**Pipeline survey quadcopter that lands to measure**

**Who needs it, and why**
- A survey integrator will fit it to one pipeline operator's network. Crews now carry soil probes along buried pipe, and some stretches are unsafe on foot.
- The craft is a quadcopter on tall legs that can step. It flies to a point, lands, reads soil potentials and flies on.

**Measuring**
- Uses the operator's copper sulphate reference electrodes: 19 mm diameter, 115 mm long, SMA socket.
- One landing gives spans of at least 900 mm both along and across the pipe, with no lead to the pipe.
- Each electrode is pressed down with at least 6 N.
- After a poor contact, the craft shifts by at least 50 mm without taking off.
- It stands level with 75 mm between its highest and lowest footing.

**Flight and landing**
- Carries a daylight and thermal camera, plus 1 kg of the integrator's instruments.
- 0.3 h in the air per charge, from a 44.4 V supply.
- Take-off mass below 25 kg, for the operating permit.
- Survives a 3 g landing, also on uneven ground.
- Clears stones 150 mm high.

**Field use**
- Travels standing in a van space 1,400 x 1,400 mm and 700 mm high.
- One person changes the battery without tools.
- A damaged rotor arm is changed with one hand tool, and cannot go on a corner where its rotor would turn the wrong way.
- Works in dust and spray from wet grass. No flights in rain.
- A person can stop rotors and legs, by hand on the ground or by radio.

**Business**
- 20 a year.
- Build cost up to €30,000, with at most €5,000 for tooling in total.

## Design

## What the craft weighs on its feet

I budget 18.6 kg. The pieces may overrun that by about 1 kg, and the payload adds 1 kg, so I check at 20.6 kg, or 202 N.

- **Hover:** 202 / 4 = 51 N per rotor. I ask for 100 N at full thrust.
- **Landing on three feet:** the single middle foot stands 602 mm from the centre and the other two 450 mm, so it takes 450 / 1,052 = 43%. At 3 g that is 235 N at budget mass and 260 N at worst, or 270 N at the 21.5 kg that the larger pack asked for below brings.
- **Battery:** 3.4 kg at 3 g sideways is 100 N. I use 110 N. The larger pack, 4.25 kg, makes it 125 N, for which tray and bay must still be checked.

## Feet that are also probes

| Question | Chosen | Alternative, and why it loses |
|---|---|---|
| Soil contact | An electrode in each foot | Probes on booms need 900 mm spans and drives of their own, beside the legs |
| Number of legs | Six | With four, lifting one puts the centre of mass on the edge of the remaining triangle |
| Axes per leg | Two: swing and lift | A third allows a straight stride, but six more drives weigh at least 1 kg, as much as the payload |
| Lift drive | Module with a 3.5:1 gear | Direct drive gives 5 N m where 11 is needed |
| Main structure | Flat plates and posts | A moulded tub needs a mould, which 20 a year cannot repay |

Two parallel links, 125 mm long, carry each shank, so it rises without turning and the electrode always meets the soil at the same angle. The shank leans 41 degrees. With the hips at mid-swing, the middle feet stand 1,204 mm apart and the corner feet 1,051 mm apart along the craft. Links that move from level to 45 degrees give 125 × sin 45 = 88 mm of foot height.

With two axes the craft waddles. Three planted feet turn the body through 16 degrees, the other three turn it back, and each step gains 66 mm.

Each electrode slides in its sleeve against a spring of about 1.3 N/mm. In the air the spring is squeezed 6 mm and gives 8 N; standing, 18 mm gives 24 N. In a hard landing the sleeve's rim takes the rest.

## One drive for twelve leg axes

A frameless motor of 0.08 N m and a 100:1 strain wave reducer give 8 N m before losses; the reducer is rated at 5.

| Axis | Needed | Available, rated / peak |
|---|---|---|
| Swing | about 2 N m, to be tested | 5 / 11 N m |
| Lift, standing on three | 0.43 × 202 N × 0.125 m = 11 N m | 15 / 30 N m |
| Rotor | 1.5 N m in hover | 2.1 / 3.1 N m |

The lift gear is 24 to 84 teeth, module 1. At level links its 30 N m peak holds 240 N at the foot, so the worst 3 g landing, with 260 N, pushes the drive back. Whether gear and reducer stand that, and the hip that the link may then strike, has to be worked out before release. There are no brakes: without power the links settle on the hips at 48 degrees and the body sinks 11 mm.

Each hip stands between two cage plates 110 mm apart, with one bearing at its foot and another in the swing module's nose, 104 mm higher. With the links level, the worst landing loads them with 260 × 501 / 104 = 1.25 kN. That leaves no margin to their static rating of about 1.26 kN, and is a weak point of the leg.

The spar in the shank is a 25 x 1 mm tube. At the knee's spigot the same landing bends it with 79 N m. Over 435 mm³ that is 181 MPa, against a yield of 275 MPa.

## Arms between two decks

The arm roots are screwed between two decks 37 mm apart. Full thrust, 373 mm from the middle of a root's screws, puts about 950 N into each deck. Four trussed braces carry the shear between the decks. I estimate a first bending mode near 27 Hz, to be tested.

Each arm is a 28 x 1.5 mm tube. At the socket's mouth it sees 100 N × 311 mm / 785 mm³ = 40 MPa. It rises 43 mm, so the blades turn above the shell; in plan they pass it by only 23 mm.

A sprung latch holds the arm in its socket and one screw clamps it. The connector behind the tube is keyed, and its key is turned half round for clockwise rotors. The 610 mm propellers spread 1,470 mm across the craft, too wide for the van, so the blades fold.

## What the main pieces are made of

At 20 craft a year the tooling limit rules out moulds and dies. Shapes therefore suit laser, mill, lathe and printer.

| Pieces | Material | Process, and what it asks |
|---|---|---|
| Cage plates, decks, battery tray | 7075-T6 | Laser: flat, 1.5 to 2.5 mm |
| Hips and caps | 7075-T6 | Milled: rounded inner corners |
| Links, knees, arm roots, braces, saddles | 6061-T6 | Milled, mostly as flat profiles |
| Arm tubes | 6061-T6 | Bent soft, then hardened to T6, which would crack at the bend's 23% stretch: one radius, straight ends |
| Spars | 6061-T6 | Sawn tube, drilled |
| Module housings and noses | 6061-T6 | Turned: round steps |
| Pinions, sectors | 42CrMo4 | Hobbed and hardened |
| Pins, rotor shafts | Stainless 303 | Turned; shafts ground |
| Shell | PETG | Filament print, in two parts |
| Housing, upper fairings, bay walls | ASA | Filament print: a flat face to start on |
| Pods, sleeves, gear guards, lower fairings, the stop button's boom | PA12 | Powder print: no supports |

Motors, reducers, blades, speed controllers, camera, battery, flight electronics, bearings and connectors are bought. The driver and probe boards are our own.

## Power, signals and spray

A 44.4 V, 20 Ah pack lies on a tray under the cage, 52 mm behind the middle to balance the nose. Once its plug is parted and two ring-pull plungers are lifted, the tray slides out forwards.

The integrator's instruments hang from four M3 threads in the bottom plate, two on each side of the battery bay, and are shared between both sides. Hung under the nose, 1 kg would draw the centre of mass 17 mm forwards.

Two power wires and a signal lead run inside each arm. Every leg drive has its own cable for power and bus; the lift's hangs in a loop behind the hip. A coil of electrode lead in the spar lets the foot be drawn off and unplugged. The probe board can read any pair of feet.

A film liner with grommets closes the windows of the cage's top plate, and foam seals the hatch. The stop button at the tail, the radio stop relay and the arming loop lie in series: opening any of them cuts rotors and legs. A printed boom holds the button 655 mm behind the middle. On the tail pillar itself, a hand would have to reach in between the rear propellers' circles, which end at 651. How far the boom sways in flight is to be tested.

## Building it, and taking one leg off

1. Build the drive modules and legs.
2. Fit the swing modules, electronics and housing to the top plate; close the cage with the bottom plate and battery bay.
3. Slide in each leg from the side. A stub from below, a circlip and a clamping cap hold it, so one leg comes off without opening the cage, once its swing stop screw is out and its drive cable and electrode lead are unplugged.
4. Fit decks, camera, shell, arms and the stop button's boom, then the battery. Test without propellers, and fit them last.

## Against the brief

The model doesn't yet have the larger pack, the longer or stiffer foot springs and the larger hip bearings asked for below.

| Target | Verdict |
|---|---|
| Customer's electrode | Met: 19 mm cartridge with SMA socket |
| Spans of 900 mm | Met: 1,051 along, 1,204 across |
| 6 N on each electrode | Met standing: 24 N along the shank, 18 of it downwards. To be tested at full extension: 8 N × cos 41° = 6.0 N, with no margin, so the foot spring must first be made longer or stiffer |
| Shift of 50 mm | Met: 66 mm a step, by waddling |
| 75 mm between footings | Met: 88 mm |
| Camera and 1 kg | Met: full thrust is twice the loaded weight (1.9 times with the larger pack below), and the bottom plate has threads for the instruments on both sides of the battery bay |
| 0.3 h, 44.4 V | Missed with the payload: 888 Wh × 0.8 / 2,300 W = 0.31 h at 18.6 kg, but at 20.6 kg hover needs about 2,700 W, which leaves 0.26 h. Before release the pack must grow to 25 Ah, 0.85 kg heavier, and the tray must be made to suit, with its front chock, plug and supply wires further forward: 1,110 Wh × 0.8 / 2,850 W = 0.31 h, to be tested. With it the craft comes to about 20.5 kg without payload, so where to save weight, or how the crew is to lift it, has still to be worked out |
| Below 25 kg | Met: 19.6 kg with payload, 20.6 with the overrun, about 21.5 with the larger pack too |
| 3 g landing | Missed: hip bearings at their limit, and the larger pack takes them past it, to 270 × 501 / 104 = 1.30 kN. Before release both must be a larger size, and be tested. Their seats leave only 2 mm of wall in the hip and in the module's nose, so room for them in both pieces has still to be worked out |
| 150 mm clearance | Met: 182 standing, 176 with the links at 45 degrees |
| Van space | Met: 1,206 x 1,207 x 601, blades folded inwards. The length is 532 ahead of the middle, to the front feet, and 675 behind it, to the stop button's head |
| Battery without tools | Met: the plug, two ring-pull plungers and two hook-and-loop straps are all worked by hand |
| Arm change, right corner | Met: one hex key, keyed connector |
| Dust and spray | To be tested; the battery hangs in an open bay, so pack and plug must be specified spray-proof, or the bay given a cover |
| Stop by hand and radio | Met: by radio, and by a button that stands behind the rear propellers' circles and 240 mm below the blades' tips |
| 20 a year | Met: no process here needs a longer run |
| €30,000 and €5,000 | Not costed, which must be done before the design is released; laser-cut plates, printed covers and one module for twelve axes serve them |

design.py (build123d, millimetres) builds the pieces and their assembly, and ends with product, the parts list, where each made piece names the folder of its shop programs. Its other words: bodies: what moves as one, the first standing still; joins: how the copies of a body hold; joints: a tree, each at 0 in the pose drawn; stops: copies that meet at the end of a range; loops: pins that close a linkage; couples: gears, screws, belts and cables; springs: their two ends; cables: drawn only; order: each copy with the way it comes from, and how far; show: about six seconds of the product at work; yearly: how many are made in a year; spec: the ratings, loads, sizes and flows of such a product; drives: what moves each axis; tools: tool points with their payload; balances: it walks, flies, swims or balances. Part 1 of 4:

FILE: design.py
"""Flying hexapod for pipeline surveys: a quadcopter on six two-axis legs whose feet are soil reference electrodes."""

import math
from functools import cache

from build123d import *

# The nose points to -y, and the robot's left is +x.


def sin(degrees):
    return math.sin(math.radians(degrees))


def cos(degrees):
    return math.cos(math.radians(degrees))


def polar(radius, angle, centre=(0, 0)):
    return centre[0] + radius * cos(angle), centre[1] + radius * sin(angle)


def both(points):
    """Each place, left and right."""
    return [(side * x, y) for x, y in points for side in (-1, 1)]


def four(points):
    """Each place, left and right, front and rear."""
    return both([(x, end * y) for x, y in points for end in (-1, 1)])


PITCH = {2: 0.4, 2.5: 0.45, 3: 0.5, 4: 0.7, 5: 0.8}
CLEAR = {2: 2.4, 2.5: 2.9, 3: 3.4, 4: 4.5}
TAPPING, TAPPING_PILOT = 2.9, 2.3
SMA_D, SMA_PITCH, SMA_HOLE, SMA_NUT = 6.35, 0.706, 6.5, 2  # SMA bulkhead, 1/4-36
WALL, SHELL_WALL, BOND = 1.6, 1.8, 0.03  # BOND is the play of a seat for retaining compound

CAGE_PLATE, DECK_PLATE, UPPER_PLATE = 2, 1.5, 2.5  # in flight the upper deck is the strut between the arms
CAGE_Z, CAGE_GAP, HOUSING_H, HOUSING_LOBE, ROOT_H = 283, 110, 65, 25, 37
FLOOR_TOP = CAGE_Z + CAGE_PLATE
ROOF_Z = FLOOR_TOP + CAGE_GAP
ROOF_TOP = ROOF_Z + CAGE_PLATE
DECK_Z = ROOF_TOP + HOUSING_H
DECK_TOP = DECK_Z + DECK_PLATE
UPPER_Z = DECK_TOP + ROOT_H
UPPER_TOP = UPPER_Z + UPPER_PLATE
POST_D, POST_THREAD = 8, 10
POSTS = four([(100, 112), (26, 150)])
PILLAR_W, PILLAR_T, PILLAR_Y, PILLAR_BAR, PILLAR_R, PILLAR_PITCH = 44, 8, 276, 5.5, 6, 28
PILLAR_SCREWS = four([(PILLAR_PITCH / 2, PILLAR_Y)])
HOUSING_SCREWS = both([(152, -50), (62, -235)])
BRACE_SPAN, BRACE_T, BRACE_BAR, BRACE_X, BRACE_Y = 176, 8, 2.5, 136, 131
BRACES = [(0, -BRACE_Y, 0), (0, BRACE_Y, 0), (-BRACE_X, 0, 90), (BRACE_X, 0, 90)]
LINER_T, GROMMET_HOLE, GROMMET_WAYS, SUPPLY_HOLE, SUPPLY_PITCH = 0.5, 12, ((-2, 3), (2, 2.5)), 20, 9  # a way is (x, cable)
LEG_WAYS, TAIL_WAY, SUPPLY_WAY = [(way * x, y) for way in (-1, 1) for x, y in ((66, -172), (82, -32), (66, 172))], (0, 205), (62, -8)

# ---- Legs: x outward, y across, z up
HIP_X, HIP_Y, MID_X, SPLAY, SWING = 95, 217, 132, 41, 25
HIPS = [(-HIP_X, -HIP_Y, 180 + SPLAY), (-MID_X, 0, 180), (-HIP_X, HIP_Y, 180 - SPLAY),
        (HIP_X, -HIP_Y, -SPLAY), (MID_X, 0, 0), (HIP_X, HIP_Y, SPLAY)]
STANCE = [0, 0, -1, 0, 0, 7]
HIP_GAP = 3
HIP_Z = FLOOR_TOP + HIP_GAP
HIP_H = CAGE_GAP - 2 * HIP_GAP
HIP_W, CHEEK, HIP_BACK, HIP_FRONT, HIP_SILL, HIP_HEAD, HIP_R = 40, 4, -13, 29, 8, 10, 5.5
HIP_INSIDE = HIP_W - 2 * CHEEK
HIP_OPEN, HIP_NOTCH, HIP_NOTCH_W, LUG_R = 6.5, 20, 22, 23  # without power the upper link comes to rest in the notch, at 48 degrees
HIP_WINDOW = (18, 49, 13, 30)  # x, z, width, height
UPPER_PIVOT, LOWER_PIVOT = (14, 74), (21, 24)
LINK, LINK_ANGLE, LINK_LOW, LINK_HIGH = 125, 41, 0, 45
UPPER_W, LOWER_W, EYE_R, BOSS_D, BAR_H, SLOT_W, ELBOW = 14, 10, 9, 13, 11, 5.4, (15, 9)
PIN_D, PIN_PLAY, PIN_HEAD_D, PIN_HEAD, PIN_GROOVE_D, PIN_CLIP, PIN_END = 6, 0.03, 9, 1.5, 5, 0.7, 1.5
BUSH_D, BUSH_L, BUSH_FLANGE_D, BUSH_FLANGE, SIDE_PLAY = 8, 6, 12, 1, 0.2
HUB_W = HIP_INSIDE - 2 * BUSH_FLANGE - SIDE_PLAY
MODULE, PINION_TEETH, WHEEL_TEETH, BACKLASH, PINION_W, SECTOR_W = 1, 24, 84, 0.08, 8, 6
MESH_ANGLE, LIFT_CLOCK, LIFT_SINK_D = 240, 80, 6.8
LIFT_AXIS = polar(MODULE * (PINION_TEETH + WHEEL_TEETH) / 2, MESH_ANGLE, UPPER_PIVOT)
TOOTH_ANGLE, SECTOR_TEETH = 360 / WHEEL_TEETH, range(-3, 13)
SECTOR_SCREW, SECTOR_DOWEL, DOWEL_D = polar(17, 217), (15, 0), 4
LIFT_STOP, STOP_BOSS_D, STOP_REACH, STOP_EAR, GUARD_BOSS_D, GUARD_FACE = -2, 8, 36, 7.5, 7, 3.4  # the sector meets a boss, 2 degrees below level
SECTOR_HUB, SECTOR_ENDS = 10.5, [MESH_ANGLE - LINK_ANGLE + (k + e) * TOOTH_ANGLE for k, e in ((SECTOR_TEETH[0], -0.2), (SECTOR_TEETH[-1], 0.2))]
SECTOR_CORNER = MODULE * (WHEEL_TEETH / 2 + 1) + 2
STOP_ANGLE = SECTOR_ENDS[0] + LIFT_STOP - math.degrees(math.acos(SECTOR_HUB / SECTOR_CORNER))
STOP_BOSS = polar(STOP_REACH, STOP_ANGLE + 90, polar(SECTOR_HUB + STOP_BOSS_D / 2, STOP_ANGLE, UPPER_PIVOT))
GUARD_SCREWS, GUARD_THREAD = [STOP_BOSS, polar(19, LIFT_CLOCK + 60, LIFT_AXIS)], 8
CAP_W, CAP_GAP, CAP_SCREW_Y, CAP_THREAD = 30, 0.6, 9, 13
STUB_D, STUB_PILOT_D, STUB_FLANGE_D, STUB_FLANGE, STUB_SCREWS = 10, 12.6, 30, 2, [(0, -11.5), (0, 11.5)]
STUB_GROOVE_D, STUB_GROOVE, STUB_END = 9.6, 1.1, 1.3  # for a circlip DIN 471, 10 x 1
STUB_CLIP, CLIP_BACK, CLIP_LUG, CLIP_EYE, CLIP_WAY = 1, 1.8, 3.3, 1.5, 2  # the circlip, and its way in under the gear guard
HIP_BEARING_D, HIP_BEARING_W = 22, 6  # 6900
SWING_STOP_X, SWING_STOP_D, SWING_STOP = 20, 8.5, 28  # an M5 screw's head in a slot of the floor plate, for homing and to spare the cables
COVER_SCREWS, COVER_TALL, COVER_LONG, COVER_STEP = [(-7, 66), (-7, 85)], 56, 86, 53
COVER_CABLE = (40, 75)  # y, z

# ---- Shank: origin at the electrode's tip, z up along the spar, x outward
SHANK_LEAN, KNEE_UPPER = 41, (18, 572)
KNEE_LOWER = polar(math.dist(UPPER_PIVOT, LOWER_PIVOT), math.degrees(math.atan2(LOWER_PIVOT[1] - UPPER_PIVOT[1], LOWER_PIVOT[0] - UPPER_PIVOT[0])) - SHANK_LEAN, KNEE_UPPER)
KNEE_W, KNEE_FOOT, KNEE_FORK, KNEE_FRONT, SPIGOT_L, SPIGOT_BORE, LEAD_BORE = 24, 494, 519, 14, 32, 17, 10
KNEE_WINDOW = (7, 547, 12)  # x, z, diameter
KNEE_GAP = UPPER_W + 2 * BUSH_FLANGE + SIDE_PLAY
SPAR_D, SPAR_WALL, SPAR_FROM, SPAR_PIN_Z, SPAR_PIN_D, FOOT_SCREW_Z = 25, 1, 142, 478, 4, 156
SPIGOT_D = SPAR_D - 2 * SPAR_WALL - 0.15
SLEEVE_D, SLEEVE_FROM, SLEEVE_TO, SLEEVE_LIP, SLEEVE_RIM, SLEEVE_COLLAR, SLEEVE_SLOTS = 30, 13, 175, 4, 4, 118, (28, 100, 6, 6)
ELECTRODE_D, ELECTRODE_TOP, TIP_D, TIP_R = 19, 107, 15, 2
ELECTRODE_OUT, ELECTRODE_IN, TERMINAL_L, TERMINAL_PLUG = 12, 3, 8, (8, 2, 18)  # its travel from where the robot's weight holds it; the plug's diameter, start and end
SEAT_FLANGE, SEAT_NOSE_D, SEAT_BORE, SEAT_TOP, SEAT_PIN_D, SEAT_PIN_L = 2, 14, 10, 164, 3, 6
SEAT_Z = SPAR_FROM - SEAT_FLANGE
FOOT_SPRING = dict(wire=1.4, outer=18, active_coils=5.5, free_length=51, fitted_length=SEAT_Z - ELECTRODE_TOP)  # 8 N in the air, 24 N standing
FAIRING_RIDGE, FAIRING_SIDE = ((26, 123), (57, 556)), ((21, 110), (38.5, 575))  # (x, z) and (half width, z)
FAIRING_BACK, FAIRING_ROOF, FAIRING_CAP, FAIRING_R = -21, 0.45, 15, 2.5
FAIRING_SEAM, FAIRING_LAP = ((FAIRING_BACK, 0, 239), (0.8, 0, -0.6)), 6  # two prints
FAIRING_SCREW_Z, SADDLES, FOOT_RIB_Z, BACK_COVER = 505, (375, 215), 146, (190, 490)

# ---- Joint module: z = 0 is the reducer's mounting face, the output points to -z
JOINT_D, JOINT_PCD, JOINT_PILOT_D, REDUCER_L, REDUCER_RATIO = 44, 37, 26, 20, 100
NOSE_T, NOSE_D, NOSE_BEARING, NOSE_SEAT = 4, 28, (15, 24, 5), 3.6  # 6802
OUTPUT_D, OUTPUT_SHOULDER, KEY_W, KEY_TOP = 10, NOSE_T + 5, 3, 6.4  # key DIN 6885, 3 x 3
KEYWAY_W = KEY_W + 0.04  # the middle of D10, DIN 6885's sliding fit: hip and pinion go on by hand
CAN_L, CAN_FLANGE, CAN_WAIST_D, CAN_RIM, STATOR_D, STATOR_SEAT, CAN_ROOM = 28.5, 8, 33, 6, 30, 15, 18
ROTOR_BEARING = (5, 11, 5)  # 685
ROTOR_D, ROTOR_BORE, ROTOR_L, SHAFT_FROM, SHAFT_SHOULDER = 16, 8, 10, 11, 19
LEAD_HOLE, MOTOR_SOCKET, BUS_SOCKET = (-10.5, 0), (15.6, 0), (-8.4, 9)
SHAFT_TO = REDUCER_L + CAN_ROOM + ROTOR_BEARING[2]
BOARD_T, DRIVER_Z = 1.6, REDUCER_L + CAN_L
JOINT_SCREWS = [polar(JOINT_PCD / 2, a) for a in (0, 120, 240)]
DRIVER_SCREWS = [polar(JOINT_PCD / 2, a) for a in (90, 270)]

# ---- Arms: origin on the tube's axis at the root's face, x outward
ARM_X, ARM_Y, ARM_ANGLE, ARM_Z = 148, 134, 37, DECK_TOP + ROOT_H / 2
ARMS = [(-ARM_X, -ARM_Y, 180 + ARM_ANGLE), (ARM_X, -ARM_Y, -ARM_ANGLE), (ARM_X, ARM_Y, ARM_ANGLE), (-ARM_X, ARM_Y, 180 - ARM_ANGLE)]
BLADE_ANGLES, CLOCKWISE = [-32, 45, -33, 38], [True, False, True, False]
TUBE_D, TUBE_WALL, TUBE_FROM, TUBE_TO = 28, 1.5, -28, 377
BEND_FROM, BEND_R, BEND_ANGLE, RISE = 52, 60, 30, 43
BEND_STRAIGHT = (RISE - 2 * BEND_R * (1 - cos(BEND_ANGLE))) / sin(BEND_ANGLE)
BEND_TO = BEND_FROM + 2 * BEND_R * sin(BEND_ANGLE) + BEND_STRAIGHT * cos(BEND_ANGLE)
ROOT_L, ROOT_W, ROOT_WAIST, ROOT_THROAT, SOCKET_D, SOCKET_L, RIB_W, RIB_R = 34, 44, 34, 22, 34, 42, 14, 5.5
ROOT_SCREWS, ROOT_THREAD, SIGHT_X, SIGHT_D = [(x, y) for x in (-12, -28) for y in (-18, 18)], 8, 22, 3
LATCH_LUG, CLAMP_LUG, CLAMP_SCREW, SLIT_W, SLIT_FROM = (16, 28, 26.5), (25, SOCKET_L, -25.5), (33.5, -21.5), 2.6, 16
LATCH_PIVOT, LATCH_PIN_D, LATCH_WEB, LATCH_OPEN, LATCH_HOLE_X, LATCH_HOLE_D = (22, 23), 3, 6, 8, 5, 8
ARM_SOCKET_L, ARM_PLUG_L, ARM_PLUG_NOSE, ARM_PLUG_FLAT = 12, 16, (16, 7), 6  # blind-mate connector behind the tube
SOCKET_SCREWS, SOCKET_SCREW_HOLE, SOCKET_PLAY = four([(13, 15.5)]), 3.6, 0.15  # y, z; the play takes a drawn tube's tolerance
KEY_PIN_X, KEY_PIN_D, KEY_PIN_L, KEY_PIN_Z, NOTCH_W = -18, 3, 6, 12.5, 3.1  # dowels that clock the tube in its root, and the motor on the tube
LATCH_SPRING_X, LATCH_SPRING_Z, LATCH_POCKET_D = 35, 16, 4.3
LATCH_SPRING = dict(wire=0.6, outer=4, active_coils=9, free_length=13.5, fitted_length=10)
MOTOR_X, MOTOR_Z, MOTOR_D, MOTOR_H, ESC_X, ESC_HOLE_D = 353, 19, 76, 39, 260, 12
MOTOR_BOLTS, SADDLE_W, SADDLE_T, STRAP_T, STRAP_EAR, STRAP_SPOT_D, CLAMP_GAP = (14, 18), 44, 8, 3.5, 5, 6, 0.6
POD_SCREWS = [polar(33, a) for a in (55, 125, 235, 305)]
POD_LIP, POD_RIM, POD_KEEL, POD_BOTTOM, POD_NOSE, LAMP_D, LAMP_L = 4, 4, 27, -16.5, 44, 22, 8
POD_VENTS = [*range(-40, 41, 16), *range(74, 107, 16), *range(254, 287, 16)]
ESC_SCREWS, ESC_BOTTOM, ESC_EAR, ESC_HOOD = [(x, y) for x in (-24, 28) for y in (-18, 18)], 12.6, 19, 13
HUB_D, HUB_T, HUB_H, HUB_PILOT, HUB_PCD, BLADE_X, BLADE_EYE_D, BLADE_T, HUB_PLATE = 32, 4, 7, 10, 23, 24, 18, 7, 2
BLADE_PIVOT_D, PIVOT_SHORT, BLADE_FOLD = 8, 0.3, (-104.5, 149)  # an anticlockwise blade folds back until it meets the motor's cap, and forward to the hub plate
HUB_SCREWS = [polar(HUB_PCD / 2, a) for a in range(45, 360, 90)]
# x, chord, leading edge, pitch angle, thickness, height
BLADE = [(4, 15, 7.5, 0, 6.2, 0), (30, 30, 12, 16, 5.7, -0.5), (56, 51, 18, 21, 5.2, -1.5), (82, 56, 19, 19, 4.7, -1.5), (108, 53, 19, 16, 4.3, -1),
         (134, 47, 17, 14, 3.8, -0.5), (160, 42, 15, 12, 3.4, 0), (186, 37, 13, 10, 3, 0.8), (212, 32, 11, 8.5, 2.6, 1.5), (238, 26, 9, 7, 2.1, 1.5),
         (264, 20, 6, 6, 1.8, 0)]
BLADE_TIP = [BLADE[-1], (273, 15, 2, 5, 2, -4.5), (281, 7, -4, 5, 2.2, -13)]

# ---- Shell
NOSE_Y, NOSE_Z, NOSE_SLOPE, SHELL_TOP, SHELL_SIDE = -404, 477, 12.7, 557, 157
SHELL_PLAN = [(65, NOSE_Y, 4), (68, -261, 6), (104, -229, 8), (124, -226, 8), (146, -180, 3), (130.6, -152.2, 2), (SHELL_SIDE, -117, 3),
              (SHELL_SIDE, 117, 3), (130.6, 152.2, 2), (146, 180, 3), (124, 226, 8), (60, 246, 8)]
SHELL_SEAM = [(42, -62), (97, -104), (170, -104)]  # two prints
SHELL_SCREWS, SHELL_SEAT = four([(116, 162)]), 3
NOSE_SCREWS = both([(43, -346)])  # they hang the camera's tongue on the shell
HATCH = [(0, 118, 2), (97, 174, 2), (97, 291, 2), (40, 326, 2), (0, 344, 2)]  # on the nose's slope, from its tip
HATCH_OPENING, HATCH_SCREWS = [(58, 160, 6), (84, 180, 6), (84, 283, 6), (32, 314, 6)], both([(18, 137)])
ANTENNAS, ANTENNA_Z, PAD_D, PAD_T = both([(88, -45)]), 547, 20, 5
SEAL_W, SEAL_T, SEAL_ROOM, HATCH_SLIDE, HATCH_RIB = 4, 1.5, 1, 6, 8
HATCH_T = WALL + SEAL_ROOM
LOOP_WAYS, LOOP_HOLE = [(5, 68), (62, 68)], 6  # on the tail's slope
BUTTON_D, BUTTON_PLATE, BUTTON_SCREW_X = 16, (48, 34), (PILLAR_W - PILLAR_BAR) / 2  # 250 below the blades
BUTTON_Y, BOOM_ROOT_D, BOOM_END_D, BOOM_WALL, BOOM_FLANGE, BOOM_BOSS = 655, 40, 30, 2, (60, 4), (14, 10)  # the rear propellers' circles end at 651
BOOM_FROM, BOOM_SCREWS = PILLAR_Y + PILLAR_T / 2 - BUTTON_Y, four([(BUTTON_SCREW_X, 24)])
WHIP_Y, WHIP_Z = -77, 428

# ---- Battery bay, camera and electronics
BAY_X, BAY_Y, BAY_Z, RAIL_T, RAIL_X, BAY_POST, BAY_WALL = 78, 168, 185, 3, 63, 9, 2
BAY_SCREW_Y, TRAY_X, PLUNGERS = (-161, 0, 161), 68.5, both([(60, -161)])
BAY_SCREWS = both([(BAY_X - BAY_POST / 2, y) for y in BAY_SCREW_Y])
PLUNGER_NUT_D, PLUNGER_NUT_H, PLUNGER_STROKE, PLUG_L, PLUG_NOSE, PLUG_PAD = 8, 4, 4, 56, 10, 2
LUG_SUNK, LUG_T, LUG_RAMP = 1.6, 4.4, 6.5  # the plungers' lugs lie below the straps' way
BULKHEAD_T, BULKHEAD_FLANGE, BULKHEAD_SCREWS, BULKHEAD_TIE_Z, TRAY_TONGUE = 1.5, (132, 14.5), both([(48, 160)]), 197, (80, 7)
TRAY_Z = BAY_Z + RAIL_T
TRAY_TOP = TRAY_Z + CAGE_PLATE
BATTERY, BATTERY_Y, STRAPS, STRAP_W, STRAP_SLOT, WEBBING = (120, 205, 78), 52, (0, 110), 20, 2.5, 1.2
INSTRUMENT_SCREWS = four([(88, 112)])  # for the integrator's instruments, beside the bay and about the craft's middle
STRAP_SLOTS = both([((BATTERY[0] + STRAP_SLOT) / 2, y) for y in STRAPS])
CHOCK, CHOCK_SCREW_X = (70, 12, 12), 16
CHOCKS = [(0, BATTERY_Y + end * (BATTERY[1] + CHOCK[1] + 1) / 2) for end in (-1, 1)]
CHOCK_SCREWS = both([(CHOCK_SCREW_X, y) for _, y in CHOCKS])
CAMERA_Y, CAMERA_Z, BALL_R, BALL_W, DAMPER_H, TONGUE_X, TONGUE_Y = -350, 378, 33, 54, 14, 52, -399
DAMPERS, CAMERA_SCREWS = both([(44, CAMERA_Y - 33), (44, CAMERA_Y + 41)]), four([(15, 15)])
CARRIER_Z = DECK_Z - DAMPER_H - CAGE_PLATE
PROBE_BOARD, PROBE_Y, PROBE_HOLES, PROBE_LIFT = (72, 62), -92, four([(31, 26)]), 8
# name: size, y, the face that it stands on, up or down
UNITS = {"Power unit": ((64, 84, 22), 0, ROOF_TOP, 1), "Radio": ((50, 56, 18), 104, ROOF_TOP, 1), "Computer": ((84, 56, 26), -190, DECK_TOP, 1),
         "Receiver": ((46, 54, 14), 90, UPPER_TOP, 1), "Rangefinder": ((42, 18, 16), 252, CAGE_Z, -1), "Stop receiver": ((70, 40, 16), 195, DECK_TOP, 1)}
UNIT_SCREWS = {name: both([(size[0] / 2 - 6, y)]) for name, (size, y, _, _) in UNITS.items()}
PILOT_SIZE, PILOT_PAD = (44, 64, 20), 3
# Keyed sockets, named for what they lead to: a point on the unit's top or side
SOCKETS = {
    "Power unit": {"battery": (32, SUPPLY_WAY[1], 16), "probes": (0, -42, 15), "radio": (0, 42, 10), "computer": (0, -28, 22), "pilot": (0, -10, 22), "stop": (0, 10, 22), "loop": (0, 28, 22),
                   **{f"leg {k}": (math.copysign(22, x), y / 7, 22) for k, (x, y, _) in enumerate(HIPS)},
                   **{f"rotor {k}": (math.copysign(32, x), math.copysign(30, y), 14) for k, (x, y, _) in enumerate(ARMS)}},
    "Radio": {"power": (0, -28, 10), "pilot": (-25, -18, 10), "whip 0": (-25, 0, 10), "whip 1": (25, 0, 10)},
    "Computer": {"power": (-20, 28, 7), "pilot": (0, 28, 7), "probes": (20, 28, 7), "camera": (-30, -28, 12), "light": (10, -28, 7)},
    "Receiver": {"pilot": (23, -17, 9), "antenna 0": (-23, 5, 9), "antenna 1": (23, 5, 9)},
    "Stop receiver": {"power": (14, -20, 7), "loop 0": (5, 0, 16), "loop 1": (35, 0, 8)},
    "Rangefinder": {"pilot": (0, 9, 8)},
    "Flight controller": {"computer": (0, -32, 6), "receiver": (0, 32, 6), "power": (22, -7, 6), "rangefinder": (22, 7, 6), "radio": (-22, 7, 6),
                          **{f"rotor {k}": (math.copysign(22, x), math.copysign(21, y), 6) for k, (x, y, _) in enumerate(ARMS)}}}

X, Y, Z = Vector(1, 0, 0), Vector(0, 1, 0), Vector(0, 0, 1)
CUT, STANDING = Mode.SUBTRACT, (Align.CENTER, Align.CENTER, Align.MIN)


# ================================================================ Features

def belt(plane, *wheels):
    """The outline that runs anticlockwise round circles (u, v, radius); a negative radius is a hollow, 0 a corner."""
    runs = []
    for (u, v, r), (p, q, s) in zip(wheels, wheels[1:] + wheels[:1]):
        out = math.degrees(math.atan2(q - v, p - u) - math.acos((r - s) / math.hypot(p - u, q - v)))
        runs.append((polar(r, out, (u, v)), polar(s, out, (p, q)), polar(1, out + 90)))
    with BuildSketch(plane, mode=Mode.PRIVATE) as sketch:
        with BuildLine():
            for (start, end, heading), (following, _, _) in zip(runs, runs[1:] + runs[:1]):
                Line(start, end)
                if math.dist(end, following) > 1e-6:
                    TangentArc(end, following, tangent=heading)
        make_face()
    return sketch.sketch


def outline(plane, *corners):
    """A polygon through corners (u, v) or (u, v, radius)."""
    corners = [(*c, 0)[:3] for c in corners]
    if sum(a[0] * b[1] - a[1] * b[0] for a, b in zip(corners, corners[1:] + corners[:1])) < 0:
        corners.reverse()
    wheels = []
    for before, (u, v, r), after in zip(corners[-1:] + corners, corners, corners[1:] + corners[:1]):
        a, b = (Vector(c[0] - u, c[1] - v).normalized() for c in (before, after))
        centre = Vector(u, v) + (a + b) * (r / abs(a.cross(b).Z) if r else 0)
        wheels.append((centre.X, centre.Y, math.copysign(r, b.cross(a).Z)))
    return belt(plane, *wheels)


def oblong(plane, u0, u1, v0, v1, r=0):
    return outline(plane, (u0, v0, r), (u1, v0, r), (u1, v1, r), (u0, v1, r))


def mirrored(half):
    """The whole of an outline whose left half is given from front to rear."""
    return [*half, *[(-x, *rest) for x, *rest in half[::-1] if x]]


def quartered(quarter):
    """The whole of an outline whose rear left quarter is given from the side to the rear."""
    return mirrored([*[(x, -y, *rest) for x, y, *rest in quarter[::-1] if y], *quarter])


def level(z):
    return Plane.XY.offset(z)


def side(y):
    """The plane of x and z at y; it faces -y."""
    return Plane.XZ.offset(-y)


def end(x):
    return Plane.YZ.offset(x)


def block(x0, x1, y0, y1, z0, z1, r=0, mode=Mode.ADD):
    extrude(oblong(level(z0), x0, x1, y0, y1, r), z1 - z0, dir=Z, mode=mode)


def across(sketch, width, mode=Mode.ADD):
    """Extrudes a sketch to both sides of its plane."""
    extrude(sketch, width / 2, both=True, mode=mode)


def rod(at, way, d, length, mode=Mode.ADD):
    with Locations(Plane(at, z_dir=way)):
        Cylinder(d / 2, length, align=STANDING, mode=mode)


def hole(at, way, d, depth):
    rod(at, way, d, depth, CUT)


def holes(places, d, depth, z=0):
    with Locations(*[(x, y, z) for x, y in places]):
        Cylinder(d / 2, depth, align=STANDING, mode=CUT)


def tapped(at, way, size, depth):
    """A blind thread, drilled three pitches deeper."""
    hole(at, way, size, depth)
    hole(at, way, size - PITCH[size], depth + 3 * PITCH[size])


def lead_in(at, way, d, size=0.4):
    with Locations(Plane(at, z_dir=way)):
        Cone(d / 2 + size, d / 2 - size, 2 * size, align=STANDING, mode=CUT)


def turned(*profile, mode=Mode.ADD):
    """Revolves corners (radius, z) about z."""
    revolve(outline(Plane.XZ, *profile), Axis.Z, mode=mode)


def ring(bore, d, z0, z1):
    turned((bore / 2, z0), (d / 2, z0), (d / 2, z1), (bore / 2, z1))


def hexagon(flats, z, height, mode=Mode.ADD):
    extrude(outline(level(z), *[polar(flats / 2 / cos(30), a) for a in range(0, 360, 60)]), height, dir=Z, mode=mode)


def facets(faces, inset=0, rounded=0):
    """The body that lies behind all faces (point, outward direction), each moved in by inset."""
    with BuildPart(mode=Mode.PRIVATE) as body:
        Box(2000, 2000, 2000)
        for point, out in faces:
            split(bisect_by=Plane(point, z_dir=out).offset(-inset), keep=Keep.BOTTOM)
        if rounded:
            fillet(body.edges(), rounded)
    return body.part


def between(first, second, z):
    """The value at z on the line through two pairs (value, z)."""
    return first[0] + (second[0] - first[0]) * (z - first[1]) / (second[1] - first[1])


def gear(plane, teeth, kept, phase, *rest):
    """Involute teeth, 20 degrees, of which number 0 stands at phase; rest closes the outline of a sector."""
    pitch = MODULE * teeth / 2
    base, root, tip = pitch * cos(20), pitch - 1.25 * MODULE, pitch + MODULE
    roll = lambda r: math.degrees(math.tan(angle := math.acos(min(base / r, 1))) - angle)
    half = lambda r: 90 / teeth - math.degrees(BACKLASH / 4 / pitch) + roll(pitch) - roll(r)
    radii = [max(root, base), pitch, tip]
    with BuildSketch(plane, mode=Mode.PRIVATE) as sketch:
        with BuildLine():
            for k in kept:
                middle, step = phase + k * 360 / teeth, 180 / teeth
                for way in (-1, 1):
                    ThreePointArc(*[polar(r, middle + way * half(r)) for r in radii])
                    Polyline(polar(root, middle + way * step), *[polar(r, middle + way * half(r)) for r in sorted({root, radii[0]})])
                Line(polar(tip, middle - half(tip)), polar(tip, middle + half(tip)))
            if rest:
                Polyline(polar(root, middle + step), *rest, polar(root, phase + kept[0] * 360 / teeth - step))
        make_face()
    return sketch.sketch


# ================================================================ Standard parts

HEADS = {("ISO4762", 2): (3.8, 2, 1.5), ("ISO4762", 2.5): (4.5, 2.5, 2), ("ISO4762", 3): (5.5, 3, 2.5), ("ISO4762", 4): (7, 4, 3),
         ("ISO4762", 5): (8.5, 5, 4), ("ISO7380", 3): (5.7, 1.65, 2), ("ISO7380", 4): (7.6, 2.2, 2.5),
         ("ISO10642", 3): (6.72, 1.86, 2), ("TAPPING", 2.2): (4.2, 1.8, 1.5), ("TAPPING", 2.9): (5.5, 2.4, 2)}


@cache
def make_screw(name):
    kind, size = name.split()
    d, length = map(float, size.lstrip("M").split("x"))
    head, high, key = HEADS[kind, d]
    r, top = d / 2, 0 if kind == "ISO10642" else high
    tip = [(0, -length), (0.3, -length), (r, 0.8 * d - length)] if kind == "TAPPING" else [(0, -length), (0.77 * r, -length), (r, 0.12 * d - length)]
    crown = {"ISO4762": [(r, 0), (head / 2, 0), (head / 2, 0.9 * high), (0.45 * head, high)],
             "ISO7380": [(r, 0), (head / 2, 0), (head / 2, 0.15 * high), (0.42 * head, 0.5 * high), (0.22 * head, high)],
             "TAPPING": [(r, 0), (head / 2, 0), (head / 2, 0.58 * high), (0.33 * head, high)],
             "ISO10642": [(r, -high), (head / 2, 0)]}[kind]
    with BuildPart() as part:
        turned(*tip, *crown, (0, top))
        hexagon(key, top - 0.55 * high, high, CUT)
    return part.part


@cache
def make_ring(bore, d, length):
    """A bearing's ring, a spring as fitted, or a pin (bore 0)."""
    with BuildPart() as part:
        ring(bore, d, 0, length)
    return part.part


@cache
def make_nut(size, flats, height):
    with BuildPart() as part:
        hexagon(flats, 0, height)
        hole((0, 0, 0), Z, size, height)
    return part.part


@cache
def make_e_clip(groove, d, thickness):
    with BuildPart() as part:
        ring(groove, d, 0, thickness)
        extrude(outline(Plane.XY, (0, -0.42 * groove), (d, -groove), (d, groove), (0, 0.42 * groove)), thickness, dir=Z, mode=CUT)
    return part.part


def make_bush():
    """Flanged polymer bush; z = 0 is under the flange."""
    with BuildPart() as part:
        ring(PIN_D + 0.02, BUSH_D, -BUSH_L + BUSH_FLANGE, 0)
        ring(PIN_D + 0.02, BUSH_FLANGE_D, 0, BUSH_FLANGE)
    return part.part


def make_lock_nut():
    """ISO 10511 M3."""
    with BuildPart() as part:
        hexagon(5.5, 0, 2.4)
        turned((0, 2.4), (2.6, 2.4), (2.2, 4), (0, 4))
        hole((0, 0, 0), Z, 3, 4)
    return part.part


def make_clinch_nut():
    with BuildPart() as part:
        ring(3, 4.2, -0.9, 0)
        ring(3, 6.3, 0, 1.5)
    return part.part


def make_standoff():
    with BuildPart() as part:
        hexagon(7, 0, HOUSING_H)
        rod((0, 0, 0), -Z, 4, 8)
        hole((0, 0, HOUSING_H), -Z, 4, 10)
    return part.part


def make_stop_button():
    """A mushroom head; z = 0 is the panel's face."""
    with BuildPart() as part:
        turned((0, -28), (7, -28), (7, -12), (BUTTON_D / 2, -12), (BUTTON_D / 2, 0), (10, 0), (10, 3), (7, 3), (7, 11), (15, 11), (15, 20, 6), (0, 20))
    return part.part


@cache
def make_grommet(d, panel, ways):
    """For a hole d in a panel that lies from z = 0 down; ways are (x, cable)."""
    with BuildPart() as part:
        turned((0, -panel - 1.5), (d / 2 + 2, -panel - 1.5, 1), (d / 2 + 2, -panel), (d / 2, -panel), (d / 2, 0), (d / 2 + 2, 0), (d / 2 + 2, 1.5, 1), (0, 1.5))
        for x, cable_d in ways:
            hole((x, 0, 2), -Z, cable_d + 0.2, panel + 4)
    return part.part


# ================================================================ Joint module

def make_reducer_case():
    """Circular spline, output bearing and lip seal."""
    with BuildPart() as part:
        turned((8.05, -3), (JOINT_PILOT_D / 2 - 0.02, -3), (JOINT_PILOT_D / 2 - 0.02, 0), (JOINT_D / 2, 0), (JOINT_D / 2, REDUCER_L),
               (STATOR_D / 2 - 0.02, REDUCER_L), (STATOR_D / 2 - 0.02, REDUCER_L + 1.5), (13.8, REDUCER_L + 1.5), (13.8, 6), (8.05, 6))
        holes(JOINT_SCREWS, CLEAR[3], REDUCER_L)
    return part.part


def make_reducer_output():
    """Flexspline and keyed shaft."""
    r, journal, groove = OUTPUT_D / 2 - 0.01, (NOSE_BEARING[0] - BOND) / 2, -OUTPUT_SHOULDER - PINION_W
    with BuildPart() as part:
        turned((0, groove - 3), (r - 0.5, groove - 3), (r, groove - 2.5), (r, groove - 1.05), (4, groove - 1.05), (4, groove), (r, groove),
               (r, -OUTPUT_SHOULDER), (journal, -OUTPUT_SHOULDER), (journal, -3.1), (8, -3.1), (8, 6.1), (13.5, 6.1), (13.5, 18), (12.8, 18), (12.8, 8), (0, 8))
        block(3, KEY_TOP - 0.2, -KEY_W / 2 + 0.01, KEY_W / 2 - 0.01, groove + 0.2, -OUTPUT_SHOULDER)
    return part.part


def nose_profile():
    """The nose's outside and its bearing seat from the front, and its pocket from the rear: (radius, z)."""
    spigot, seat, pocket, front = NOSE_D / 2 - 0.02, (NOSE_BEARING[1] + BOND) / 2, JOINT_PILOT_D / 2, -NOSE_SEAT - NOSE_BEARING[2]
    return ([(spigot - 0.4, front), (spigot, front + 0.4), (spigot, -NOSE_T), (JOINT_D / 2, -NOSE_T), (JOINT_D / 2, 0)],
            [(seat + 0.3, front), (seat, front + 0.3), (seat, -NOSE_SEAT), (seat - 1, -NOSE_SEAT), (seat - 1, -3.1)],
            [(pocket + 0.4, 0), (pocket, -0.4), (pocket, -3.1)])


def make_joint_nose():
    """Its bearing takes the leg's tilt, or the pinion's side load, off the reducer."""
    outside, seat, pocket = nose_profile()
    with BuildPart() as part:
        turned(*outside, *pocket, *seat[::-1])
        holes(JOINT_SCREWS, CLEAR[3], NOSE_T, -NOSE_T)
    return part.part


def make_wave_generator():
    with BuildPart() as part:
        turned((2.5, SHAFT_FROM), (12.7, SHAFT_FROM), (12.7, 17), (5, 17), (5, SHAFT_SHOULDER), (2.5, SHAFT_SHOULDER))
    return part.part


def can_profile():
    """The motor housing's inside from the front, then its outside from the rear: (radius, z)."""
    r, waist, bore, seat, lip = JOINT_D / 2, CAN_WAIST_D / 2, STATOR_D / 2, (ROTOR_BEARING[1] + BOND) / 2, CAN_ROOM + ROTOR_BEARING[2]
    inside = [(bore + 0.4, 0), (bore, 0.4), (bore, STATOR_SEAT), (bore - 1, STATOR_SEAT), (bore - 1, CAN_ROOM), (seat + 0.3, CAN_ROOM),
              (seat, CAN_ROOM + 0.3), (seat, lip), (4.5, lip), (4.5, lip + 1), (bore, lip + 1), (bore, CAN_L)]
    outside = [(r, CAN_L), (r, CAN_L - CAN_RIM), (waist, CAN_L - CAN_RIM), (waist, CAN_FLANGE), (r, CAN_FLANGE), (r, 0)]
    return inside, outside


def make_joint_housing():
    inside, outside = can_profile()
    with BuildPart() as part:
        turned(*inside, *outside)
        holes(JOINT_SCREWS, 3, CAN_FLANGE)
        holes(DRIVER_SCREWS, 2, CAN_RIM, CAN_L - CAN_RIM)
        holes([LEAD_HOLE], 4, CAN_L - CAN_ROOM, CAN_ROOM)
    return part.part


def make_joint_stator():
    """Twelve wound teeth; z = 0 is the core's front face."""
    with BuildPart() as part:
        ring(ROTOR_D + 0.6, STATOR_D - 0.04, 0, ROTOR_L)
        with Locations((0, 0, ROTOR_L / 2)), PolarLocations(11.3, 12):
            Box(3.8, 4.4, ROTOR_L + 5)
    return part.part


def shaft_profile(stock=0):
    """The rotor shaft from the wave generator's end: (radius, z). Nose and journal are ground for their press fits."""
    nose, seat, journal, collar = 2.508 + stock, ROTOR_BORE / 2 - 0.02, ROTOR_BEARING[0] / 2 + 0.003 + stock, REDUCER_L + STATOR_SEAT
    bearing = REDUCER_L + CAN_ROOM
    return [(nose - 0.3, SHAFT_FROM), (nose, SHAFT_FROM + 0.3), (nose, SHAFT_SHOULDER), (seat - 0.3, SHAFT_SHOULDER), (seat, SHAFT_SHOULDER + 0.3),
            (seat, collar), (4.8, collar), (4.8, collar + 1.5), (3.3, collar + 1.5), (3.3, bearing), (journal, bearing),
            (journal, SHAFT_TO - 0.3), (journal - 0.3, SHAFT_TO)]


def make_rotor_shaft():
    with BuildPart() as part:
        turned((0, SHAFT_FROM), *shaft_profile(), (0, SHAFT_TO))
    return part.part


def make_driver_board():
    with BuildPart() as part:
        rod((0, 0, 0), Z, JOINT_D, BOARD_T)
        holes(DRIVER_SCREWS, 2.2, BOARD_T)
        holes([LEAD_HOLE], 4, BOARD_T)
    return part.part


# ================================================================ Hip and links

def lift_screws():
    return [polar(JOINT_PCD / 2, LIFT_CLOCK + a, LIFT_AXIS) for a in (0, 120, 240)]


def cap_screws(x):
    return [(x, way * CAP_SCREW_Y, HIP_H - HIP_HEAD / 2) for way in (-1, 1)]


@cache
def hip_blank():
    """The right hip, before its head is opened for the cap."""
    half, inside, head = HIP_W / 2, HIP_INSIDE / 2, HIP_H - HIP_HEAD
    with BuildPart() as part:
        across(belt(Plane.XZ, (HIP_FRONT - 2, 2, 2), (HIP_FRONT - 2, HIP_H - 2, 2), (HIP_BACK + 2, HIP_H - 2, 2), (HIP_BACK - 8.5, STOP_BOSS[1] + STOP_EAR + 9, -8.5),
                    (*STOP_BOSS, STOP_EAR), (*LIFT_AXIS, LUG_R), (HIP_BACK, 0, 0)), HIP_W)
        extrude(oblong(end(HIP_BACK), -inside, inside, HIP_SILL, head, HIP_R), HIP_FRONT - HIP_BACK, dir=X, mode=CUT)
        block(HIP_BACK - 30, HIP_BACK, -half, inside, 0, HIP_H, mode=CUT)
        extrude(oblong(side(-half), HIP_BACK - 10, HIP_OPEN, HIP_SILL, head, HIP_R), CHEEK + HIP_R, dir=Y, mode=CUT)
        block(HIP_NOTCH, HIP_FRONT, -HIP_NOTCH_W / 2, HIP_NOTCH_W / 2, head - 1, HIP_H, mode=CUT)
        x, z, w, h = HIP_WINDOW
        across(oblong(Plane.XZ, x - w / 2, x + w / 2, z - h / 2, z + h / 2, 4.5), HIP_W, CUT)
        for x, z in (UPPER_PIVOT, LOWER_PIVOT):
            hole((x, half, z), -Y, PIN_D, HIP_W)
            lead_in((x, half, z), -Y, PIN_D)
        hole((LIFT_AXIS[0], half, LIFT_AXIS[1]), -Y, NOSE_D, CHEEK)
        lead_in((LIFT_AXIS[0], half, LIFT_AXIS[1]), -Y, NOSE_D)
        for x, z in lift_screws() + COVER_SCREWS:
            hole((x, half, z), -Y, CLEAR[3], CHEEK + 1)
        with Locations(*[Plane((x, inside - 1, z), z_dir=Y) for x, z in lift_screws()]):
            Cone(LIFT_SINK_D / 2 + 1, 0, LIFT_SINK_D / 2 + 1, align=STANDING, mode=CUT)
        for (x, z), d in zip(GUARD_SCREWS, (STOP_BOSS_D, GUARD_BOSS_D)):
            rod((x, inside, z), -Y, d, inside - UPPER_W / 2)
            tapped((x, UPPER_W / 2, z), Y, 3, GUARD_THREAD)
        hole((0, 0, HIP_H), -Z, OUTPUT_D, HIP_HEAD)
        block(0, KEY_TOP, -KEYWAY_W / 2, KEYWAY_W / 2, head, HIP_H, mode=CUT)
        hole((0, 0, 0), Z, HIP_BEARING_D + BOND, HIP_BEARING_W)
        lead_in((0, 0, 0), Z, HIP_BEARING_D)
        hole((0, 0, 0), Z, HIP_BEARING_D - 3, HIP_SILL)
        hole((SWING_STOP_X, 0, 0), Z, 5, HIP_SILL)
    return part.part


def make_hip_right():
    """The frame that swings on the body; its +y cheek carries the lift module. It slides sideways onto the swing module's shaft."""
    with BuildPart() as part:
        add(hip_blank())
        block(HIP_BACK - 1, CAP_GAP / 2, -HIP_W / 2, HIP_INSIDE / 2, HIP_H - HIP_HEAD - HIP_R, HIP_H, mode=CUT)
        for place in cap_screws(CAP_GAP / 2):
            tapped(place, X, 4, CAP_THREAD)
    return part.part


def mirror_image(piece):
    with BuildPart() as part:
        add(piece)
        mirror(about=Plane.XZ, mode=Mode.REPLACE)
    return part.part


def make_hip_left():
    return mirror_image(make_hip_right())


def make_hip_cap():
    """Clamps the hip on the keyed shaft"""
    with BuildPart() as part:
        block(HIP_BACK, -CAP_GAP / 2, -CAP_W / 2, CAP_W / 2, HIP_H - HIP_HEAD, HIP_H, 1)
        hole((0, 0, HIP_H), -Z, OUTPUT_D - 0.02, HIP_HEAD)
        for place in cap_screws(HIP_BACK):
            hole(place, X, CLEAR[4], -HIP_BACK)
    return part.part


def stub_profile():
    """From the journal's end to the flange's underside: (radius, z); z = 0 is the floor plate's top."""
    journal, pilot, root, near = STUB_D / 2 - 0.01, STUB_PILOT_D / 2, STUB_GROOVE_D / 2, HIP_GAP + HIP_BEARING_W
    far = near + STUB_GROOVE
    top = far + STUB_END
    return [(journal - 0.6, top), (journal, top - 0.6), (journal, far), (root, far), (root, near), (journal, near),
            (journal, HIP_GAP), (pilot - 0.3, HIP_GAP), (pilot, HIP_GAP - 0.3), (pilot, -CAGE_PLATE),
            (STUB_FLANGE_D / 2, -CAGE_PLATE), (STUB_FLANGE_D / 2, -CAGE_PLATE - STUB_FLANGE)]


def make_hip_stub():
    """Goes up through the floor plate into the hip's bearing, so that each leg comes off by itself"""
    profile = stub_profile()
    with BuildPart() as part:
        turned((0, profile[0][1]), *profile, (0, profile[-1][1]))
        holes(STUB_SCREWS, CLEAR[3], STUB_FLANGE, profile[-1][1])
    return part.part


def make_stub_clip():
    """Circlip DIN 471, with its lugs on +x. It keeps the hip's bearing on the stub, so that the floor plate shares the foot's load"""
    root, offset = STUB_GROOVE_D / 2, 0.4
    with BuildPart() as part:
        rod((-offset, 0, 0), Z, 2 * (root + CLIP_BACK - offset), STUB_CLIP)
        block(0, root + CLIP_LUG - 0.5, -3.6, 3.6, 0, STUB_CLIP, 1.2)
        hole((0, 0, 0), Z, STUB_GROOVE_D, STUB_CLIP)
        block(0, root + CLIP_LUG, -0.6, 0.6, 0, STUB_CLIP, mode=CUT)
        holes([polar(root + CLIP_LUG / 2, angle) for angle in (-20, 20)], CLIP_EYE, STUB_CLIP)
    return part.part


def make_gear_guard_right():
    """Shuts pinion and mesh in against the motor's cheek, and keeps their grease"""
    hull = lambda y, inset: belt(side(y), (*STOP_BOSS, STOP_EAR - inset), (*LIFT_AXIS, LUG_R - inset))
    rim, back = HIP_INSIDE / 2 - GUARD_FACE - 0.1, HIP_BACK - 0.3
    with BuildPart() as part:
        extrude(hull(GUARD_FACE - WALL, 0.3), WALL + rim, dir=Y)
        extrude(hull(GUARD_FACE, 0.3 + WALL), rim, dir=Y, mode=CUT)
        block(STOP_BOSS[0], HIP_FRONT, GUARD_FACE, HIP_W, LIFT_AXIS[1], HIP_H, mode=CUT)
        block(back, HIP_FRONT, GUARD_FACE, HIP_W, 0, HIP_H, mode=CUT)
        block(back, HIP_FRONT, 0, HIP_W, 0, HIP_SILL + CLIP_WAY, mode=CUT)
        block(HIP_OPEN - 0.5, HIP_FRONT, 0, HIP_W, 0, HIP_H, mode=CUT)
        hole((UPPER_PIVOT[0], 0, UPPER_PIVOT[1]), Y, 48, HIP_W)  # way for the upper link
        for x, z in GUARD_SCREWS:
            rod((x, GUARD_FACE, z), Y, GUARD_BOSS_D, UPPER_W / 2 - GUARD_FACE)
            hole((x, 0, z), Y, CLEAR[3], UPPER_W / 2)
    return part.part


def make_gear_guard_left():
    return mirror_image(make_gear_guard_right())


def make_hip_cover_right():
    """The low part holds the lift module, the tall part its cable's loop."""
    root, back, top = HIP_W / 2, LIFT_AXIS[0] - JOINT_D / 2 - 2.5, HIP_H - 2
    shared = [((HIP_FRONT, root, 0), (1, 0.25, 0)), ((0, 0, 2), -Z), ((0, 0, 0), -Y)]
    low = shared + [((0, COVER_LONG, 0), Y), ((back, 0, 0), -X), ((0, 0, COVER_STEP), Z), ((HIP_FRONT - 7, root, COVER_STEP), (1, 0.25, 1)),
                    ((7, COVER_LONG, 0), (0.8, 1, 0)), ((0, COVER_LONG - 6, COVER_STEP), (0, 1, 1)), ((0, COVER_LONG - 6, 2), (0, 1, -1)),
                    ((back + 13, COVER_LONG, 0), (-0.6, 1, 0)), ((back + 11, 0, COVER_STEP), (-1, 0, 1)), ((back + 11, 0, 2), (-1, 0, -1))]
    tall = shared + [((0, COVER_TALL, 0), Y), ((HIP_BACK - 1, 0, 0), -X), ((0, 0, top), Z), ((HIP_FRONT - 9, root, top), (1, 0.25, 1)),
                     ((13, COVER_TALL, 0), (0.8, 1, 0)), ((0, COVER_TALL - 9, top), (0, 1, 1))]
    with BuildPart() as part:
        add([facets(low), facets(tall)])
        add([facets(low, WALL), facets(tall, WALL)], mode=CUT)
        split(bisect_by=side(root), keep=Keep.BOTTOM)
        for x, z in COVER_SCREWS:
            block(HIP_BACK, x + 3.5, root, root + 9, z - 3.5, z + 3.5)
            hole((x, root, z), Y, TAPPING_PILOT, 9)
        extrude(belt(end(HIP_BACK - 2), (*COVER_CABLE, 2.5), (root - 3, COVER_CABLE[1], 1.8)), 3, dir=X, mode=CUT)  # it slides on over its cable
    return part.part


def make_hip_cover_left():
    return mirror_image(make_hip_cover_right())


def make_pinion():
    """A gap faces the sector along x, and so does the keyway."""
    with BuildPart() as part:
        extrude(gear(Plane.XY, PINION_TEETH, range(PINION_TEETH), 180 / PINION_TEETH), PINION_W, dir=Z)
        hole((0, 0, 0), Z, OUTPUT_D, PINION_W)
        lead_in((0, 0, PINION_W), -Z, OUTPUT_D)
        block(0, KEY_TOP, -KEYWAY_W / 2, KEYWAY_W / 2, 0, PINION_W, mode=CUT)
    return part.part


def sector_blank():
    """The sector before its teeth are cut, in the upper link's x and z."""
    (first, last), tip = SECTOR_ENDS, MODULE * (WHEEL_TEETH / 2 + 1)
    with BuildPart() as part:
        extrude(belt(Plane.XY, (0, 0, SECTOR_HUB), (*polar(SECTOR_CORNER, first), 0), (*polar(2 * tip, (first + last) / 2), 0), (*polar(SECTOR_CORNER, last), 0),
                     (*polar(17, -62), -4.5), (*SECTOR_DOWEL, 5)), SECTOR_W, dir=Z)
        rod((0, 0, 0), Z, 2 * tip, SECTOR_W, Mode.INTERSECT)
        extrude(outline(Plane.XY, (*polar(25, first + 12), 3.5), (*polar(36, first + 8), 3.5), (*polar(37, (first + last) / 2), 9), (*polar(36, last - 8), 3.5),
                        (*polar(25, last - 12), 3.5)), SECTOR_W, dir=Z, mode=CUT)
        holes([(0, 0)], BOSS_D, SECTOR_W)
        holes([SECTOR_SCREW], CLEAR[4], SECTOR_W)
        holes([SECTOR_DOWEL], DOWEL_D + 0.02, SECTOR_W)
    return part.part


def make_sector():
    with BuildPart() as part:
        add(sector_blank())
        extrude(gear(Plane.XY, WHEEL_TEETH, range(WHEEL_TEETH), MESH_ANGLE - LINK_ANGLE), SECTOR_W, dir=Z, mode=Mode.INTERSECT)
    return part.part


def bush_seats(x, width):
    hole((x, -width / 2, 0), Y, BUSH_D - 0.02, width)
    for way in (-1, 1):
        lead_in((x, way * width / 2, 0), Y * -way, BUSH_D - 0.02, 0.3)

def make_upper_link():
    """A truss from the hip's pin at the origin to the knee's."""
    with BuildPart() as part:
        across(belt(Plane.XZ, (0, 0, EYE_R), (*SECTOR_SCREW, 6), (88, -10, 6), (LINK, 0, EYE_R)), UPPER_W)
        for window in ([(22, 5.5), (22, -12.5), (36, -12.5), (54, 5.5)], [(42, -12.5), (78, -12.5), (60, 5.5)], [(66, 5.5), (84, -12.5), (113, -6), (113, 5.5)]):
            across(outline(Plane.XZ, *[(*corner, 3.2) for corner in window]), UPPER_W, CUT)
        rod((0, -HUB_W / 2, 0), Y, BOSS_D - 0.04, HUB_W)
        bush_seats(0, HUB_W)
        bush_seats(LINK, UPPER_W)
        hole((SECTOR_SCREW[0], -UPPER_W / 2, SECTOR_SCREW[1]), Y, 4, UPPER_W)
        hole((SECTOR_DOWEL[0], -UPPER_W / 2, SECTOR_DOWEL[1]), Y, DOWEL_D - 0.02, UPPER_W)
    return part.part


def make_lower_link():
    """A slotted bar, cranked at the hip."""
    slope, half = math.degrees(math.atan2(-ELBOW[1], LINK - ELBOW[0])), BAR_H / 2
    with BuildPart() as part:
        across(belt(Plane.XZ, (0, 0, BOSS_D / 2), (ELBOW[0] + 4, ELBOW[1] - half - 7.5, -7), (LINK - 14, -half - 6, -7), (LINK, 0, BOSS_D / 2),
                    (LINK - 13, half + 8.5, -7), (*ELBOW, half)), LOWER_W)
        for start in (5, 36, 67):
            across(belt(Plane.XZ, *[(*polar(along, slope, ELBOW), SLOT_W / 2) for along in (start, start + 21)]), LOWER_W, CUT)
        for x, width in ((0, HUB_W), (LINK, UPPER_W)):
            rod((x, -width / 2, 0), Y, BOSS_D - 1, width)
            bush_seats(x, width)
    return part.part


def pin_profile(grip):
    """From the tip to the head's top: (radius, z); z = 0 is under the head."""
    r, near = (PIN_D - PIN_PLAY) / 2, -grip - 0.1
    far = near - PIN_CLIP - 0.05
    return [(r - 0.5, far - PIN_END), (r, far - PIN_END + 0.5), (r, far), (PIN_GROOVE_D / 2, far), (PIN_GROOVE_D / 2, near), (r, near), (r, 0),
            (PIN_HEAD_D / 2, 0), (PIN_HEAD_D / 2, PIN_HEAD)]


def pivot_pin(grip):
    profile = pin_profile(grip)
    with BuildPart() as part:
        turned((0, profile[0][1]), *profile, (0, PIN_HEAD))
    return part.part


def make_hip_pin():
    return pivot_pin(HIP_W)


def make_knee_pin():
    return pivot_pin(KNEE_W)


# ================================================================ Shank

def make_knee():
    """The fork that takes both links, with a hollow spigot for the spar"""
    back, half = -SPAR_D / 2, KNEE_W / 2
    with BuildPart() as part:
        across(belt(Plane.XZ, (back, KNEE_FOOT, 0), (KNEE_FRONT, KNEE_FOOT, 0), (KNEE_FRONT + 8, KNEE_FORK, -8), (*KNEE_UPPER, EYE_R),
                    (*KNEE_LOWER, EYE_R - 0.5), (back - 8, KNEE_FORK - 7, -8)), KNEE_W)
        block(-30, 40, -KNEE_GAP / 2, KNEE_GAP / 2, KNEE_FORK, KNEE_UPPER[1] + 20, mode=CUT)
        hole((KNEE_WINDOW[0], -half, KNEE_WINDOW[1]), Y, KNEE_WINDOW[2], KNEE_W)
        r, foot = SPIGOT_D / 2, KNEE_FOOT - SPIGOT_L
        turned((0, foot), (r - 0.5, foot), (r, foot + 0.5), (r, KNEE_FOOT), (0, KNEE_FOOT))
        hole((0, 0, foot), Z, SPIGOT_BORE, SPIGOT_L)
        hole((0, 0, KNEE_FOOT), Z, LEAD_BORE, KNEE_FORK - KNEE_FOOT)
        for x, z in (KNEE_UPPER, KNEE_LOWER):
            hole((x, -half, z), Y, PIN_D, KNEE_W)
            lead_in((x, half, z), -Y, PIN_D)
            lead_in((x, -half, z), Y, PIN_D)
        hole((0, -half, SPAR_PIN_Z), Y, SPAR_PIN_D, KNEE_W)
        hole((0, 0, FAIRING_SCREW_Z), X, 3, KNEE_FRONT)
    return part.part


def make_spar():
    """The tube that carries the shank's load inside the fairings"""
    with BuildPart() as part:
        ring(SPAR_D - 2 * SPAR_WALL, SPAR_D, SPAR_FROM, KNEE_FOOT)
        hole((0, -SPAR_D, SPAR_PIN_Z), Y, SPAR_PIN_D, 2 * SPAR_D)
        hole((0, 0, FOOT_SCREW_Z), -X, CLEAR[3], SPAR_D)
        hole((0, 0, FOOT_SCREW_Z), X, SEAT_PIN_D, SPAR_D)
    return part.part


def seat_profile():
    """From the nose, which stops the electrode, to the plug's end: (radius, z)."""
    nose, plug, stop = SEAT_NOSE_D / 2, SPIGOT_D / 2, ELECTRODE_TOP + ELECTRODE_IN
    return [(nose - 0.5, stop), (nose, stop + 0.5), (nose, SEAT_Z), (SPAR_D / 2 - 0.1, SEAT_Z), (SPAR_D / 2 - 0.1, SPAR_FROM), (plug, SPAR_FROM),
            (plug, SEAT_TOP - 0.5), (plug - 0.5, SEAT_TOP)]


def make_spring_seat():
    """Pinned in the spar, so that it stays when the sleeve comes off"""
    profile = seat_profile()
    with BuildPart() as part:
        turned((SEAT_BORE / 2, profile[0][1]), *profile, (SEAT_BORE / 2, SEAT_TOP))
        hole((0, 0, FOOT_SCREW_Z), -X, 3, SPAR_D)
        hole((0, 0, FOOT_SCREW_Z), X, SEAT_PIN_D, SPAR_D)
    return part.part


def coil(spring):
    return make_ring(spring["outer"] - 2 * spring["wire"], spring["outer"], spring["fitted_length"])


def make_foot_spring():
    return coil(FOOT_SPRING)


def make_sleeve():
    """Guides the electrode, and shows its filling through six slots. Their flanks are radial, which leaves the bars thick."""
    r, bore, socket, lip = SLEEVE_D / 2, ELECTRODE_D / 2 + 0.3, SPAR_D / 2 + 0.15, SLEEVE_FROM + SLEEVE_LIP
    low, high, width, count = SLEEVE_SLOTS
    with BuildPart() as part:
        turned((TIP_D / 2 + 0.5, SLEEVE_FROM), (r, SLEEVE_FROM, SLEEVE_RIM), (r, SLEEVE_COLLAR - 0.6), (r - 0.5, SLEEVE_COLLAR), (r, SLEEVE_COLLAR + 0.6), (r, SLEEVE_TO),
               (socket + 0.6, SLEEVE_TO), (socket, SLEEVE_TO - 1), (socket, SEAT_Z), (bore, SEAT_Z), (bore, lip), (TIP_D / 2 + 0.5, lip))
        for angle in range(0, 360, 360 // count):
            slot = belt(Plane.YZ.rotated((0, 0, angle)).offset(r), (0, low + width / 2, width / 2), (0, high - width / 2, width / 2))
            extrude(slot, r - bore + 1, dir=Vector(*polar(-1, angle)), taper=math.degrees(math.atan(width / SLEEVE_D)), mode=CUT)
        hole((0, 0, FOOT_SCREW_Z), -X, CLEAR[3], r)
        hole((0.5 - r, 0, FOOT_SCREW_Z), -X, 6.6, 1)
    return part.part


def make_electrode():
    """Its neck slides in the sleeve's lip; on top is an SMA socket."""
    r, neck, top = ELECTRODE_D / 2, SLEEVE_FROM + SLEEVE_LIP, ELECTRODE_TOP + TERMINAL_L
    with BuildPart() as part:
        turned((0, neck), (TIP_D / 2, neck), (TIP_D / 2, neck + ELECTRODE_OUT), (r, neck + ELECTRODE_OUT, 0.3), (r, ELECTRODE_TOP, 0.5),
               (SMA_D / 2, ELECTRODE_TOP), (SMA_D / 2, top), (0, top))
    return part.part


def make_electrode_plug():
    """z = 0 is the electrode's top"""
    d, start, stop = TERMINAL_PLUG
    with BuildPart() as part:
        turned((SMA_D / 2, start), (d / 2, start), (d / 2, TERMINAL_L + 3), (2.2, TERMINAL_L + 5), (2.2, stop), (0, stop), (0, TERMINAL_L), (SMA_D / 2, TERMINAL_L))
    return part.part


def make_electrode_tip():
    """Porous ceramic cone."""
    with BuildPart() as part:
        extent = SLEEVE_FROM + SLEEVE_LIP
        revolve(belt(Plane.XZ, (0, TIP_R, TIP_R), (TIP_D / 2, SLEEVE_FROM - 2, 0), (TIP_D / 2, extent, 0), (-TIP_D / 2, extent, 0), (-TIP_D / 2, SLEEVE_FROM - 2, 0))
                & oblong(Plane.XZ, 0, TIP_D, -1, extent), Axis.Z)
    return part.part


def fairing_half_width(z):
    return between(*FAIRING_SIDE, z)
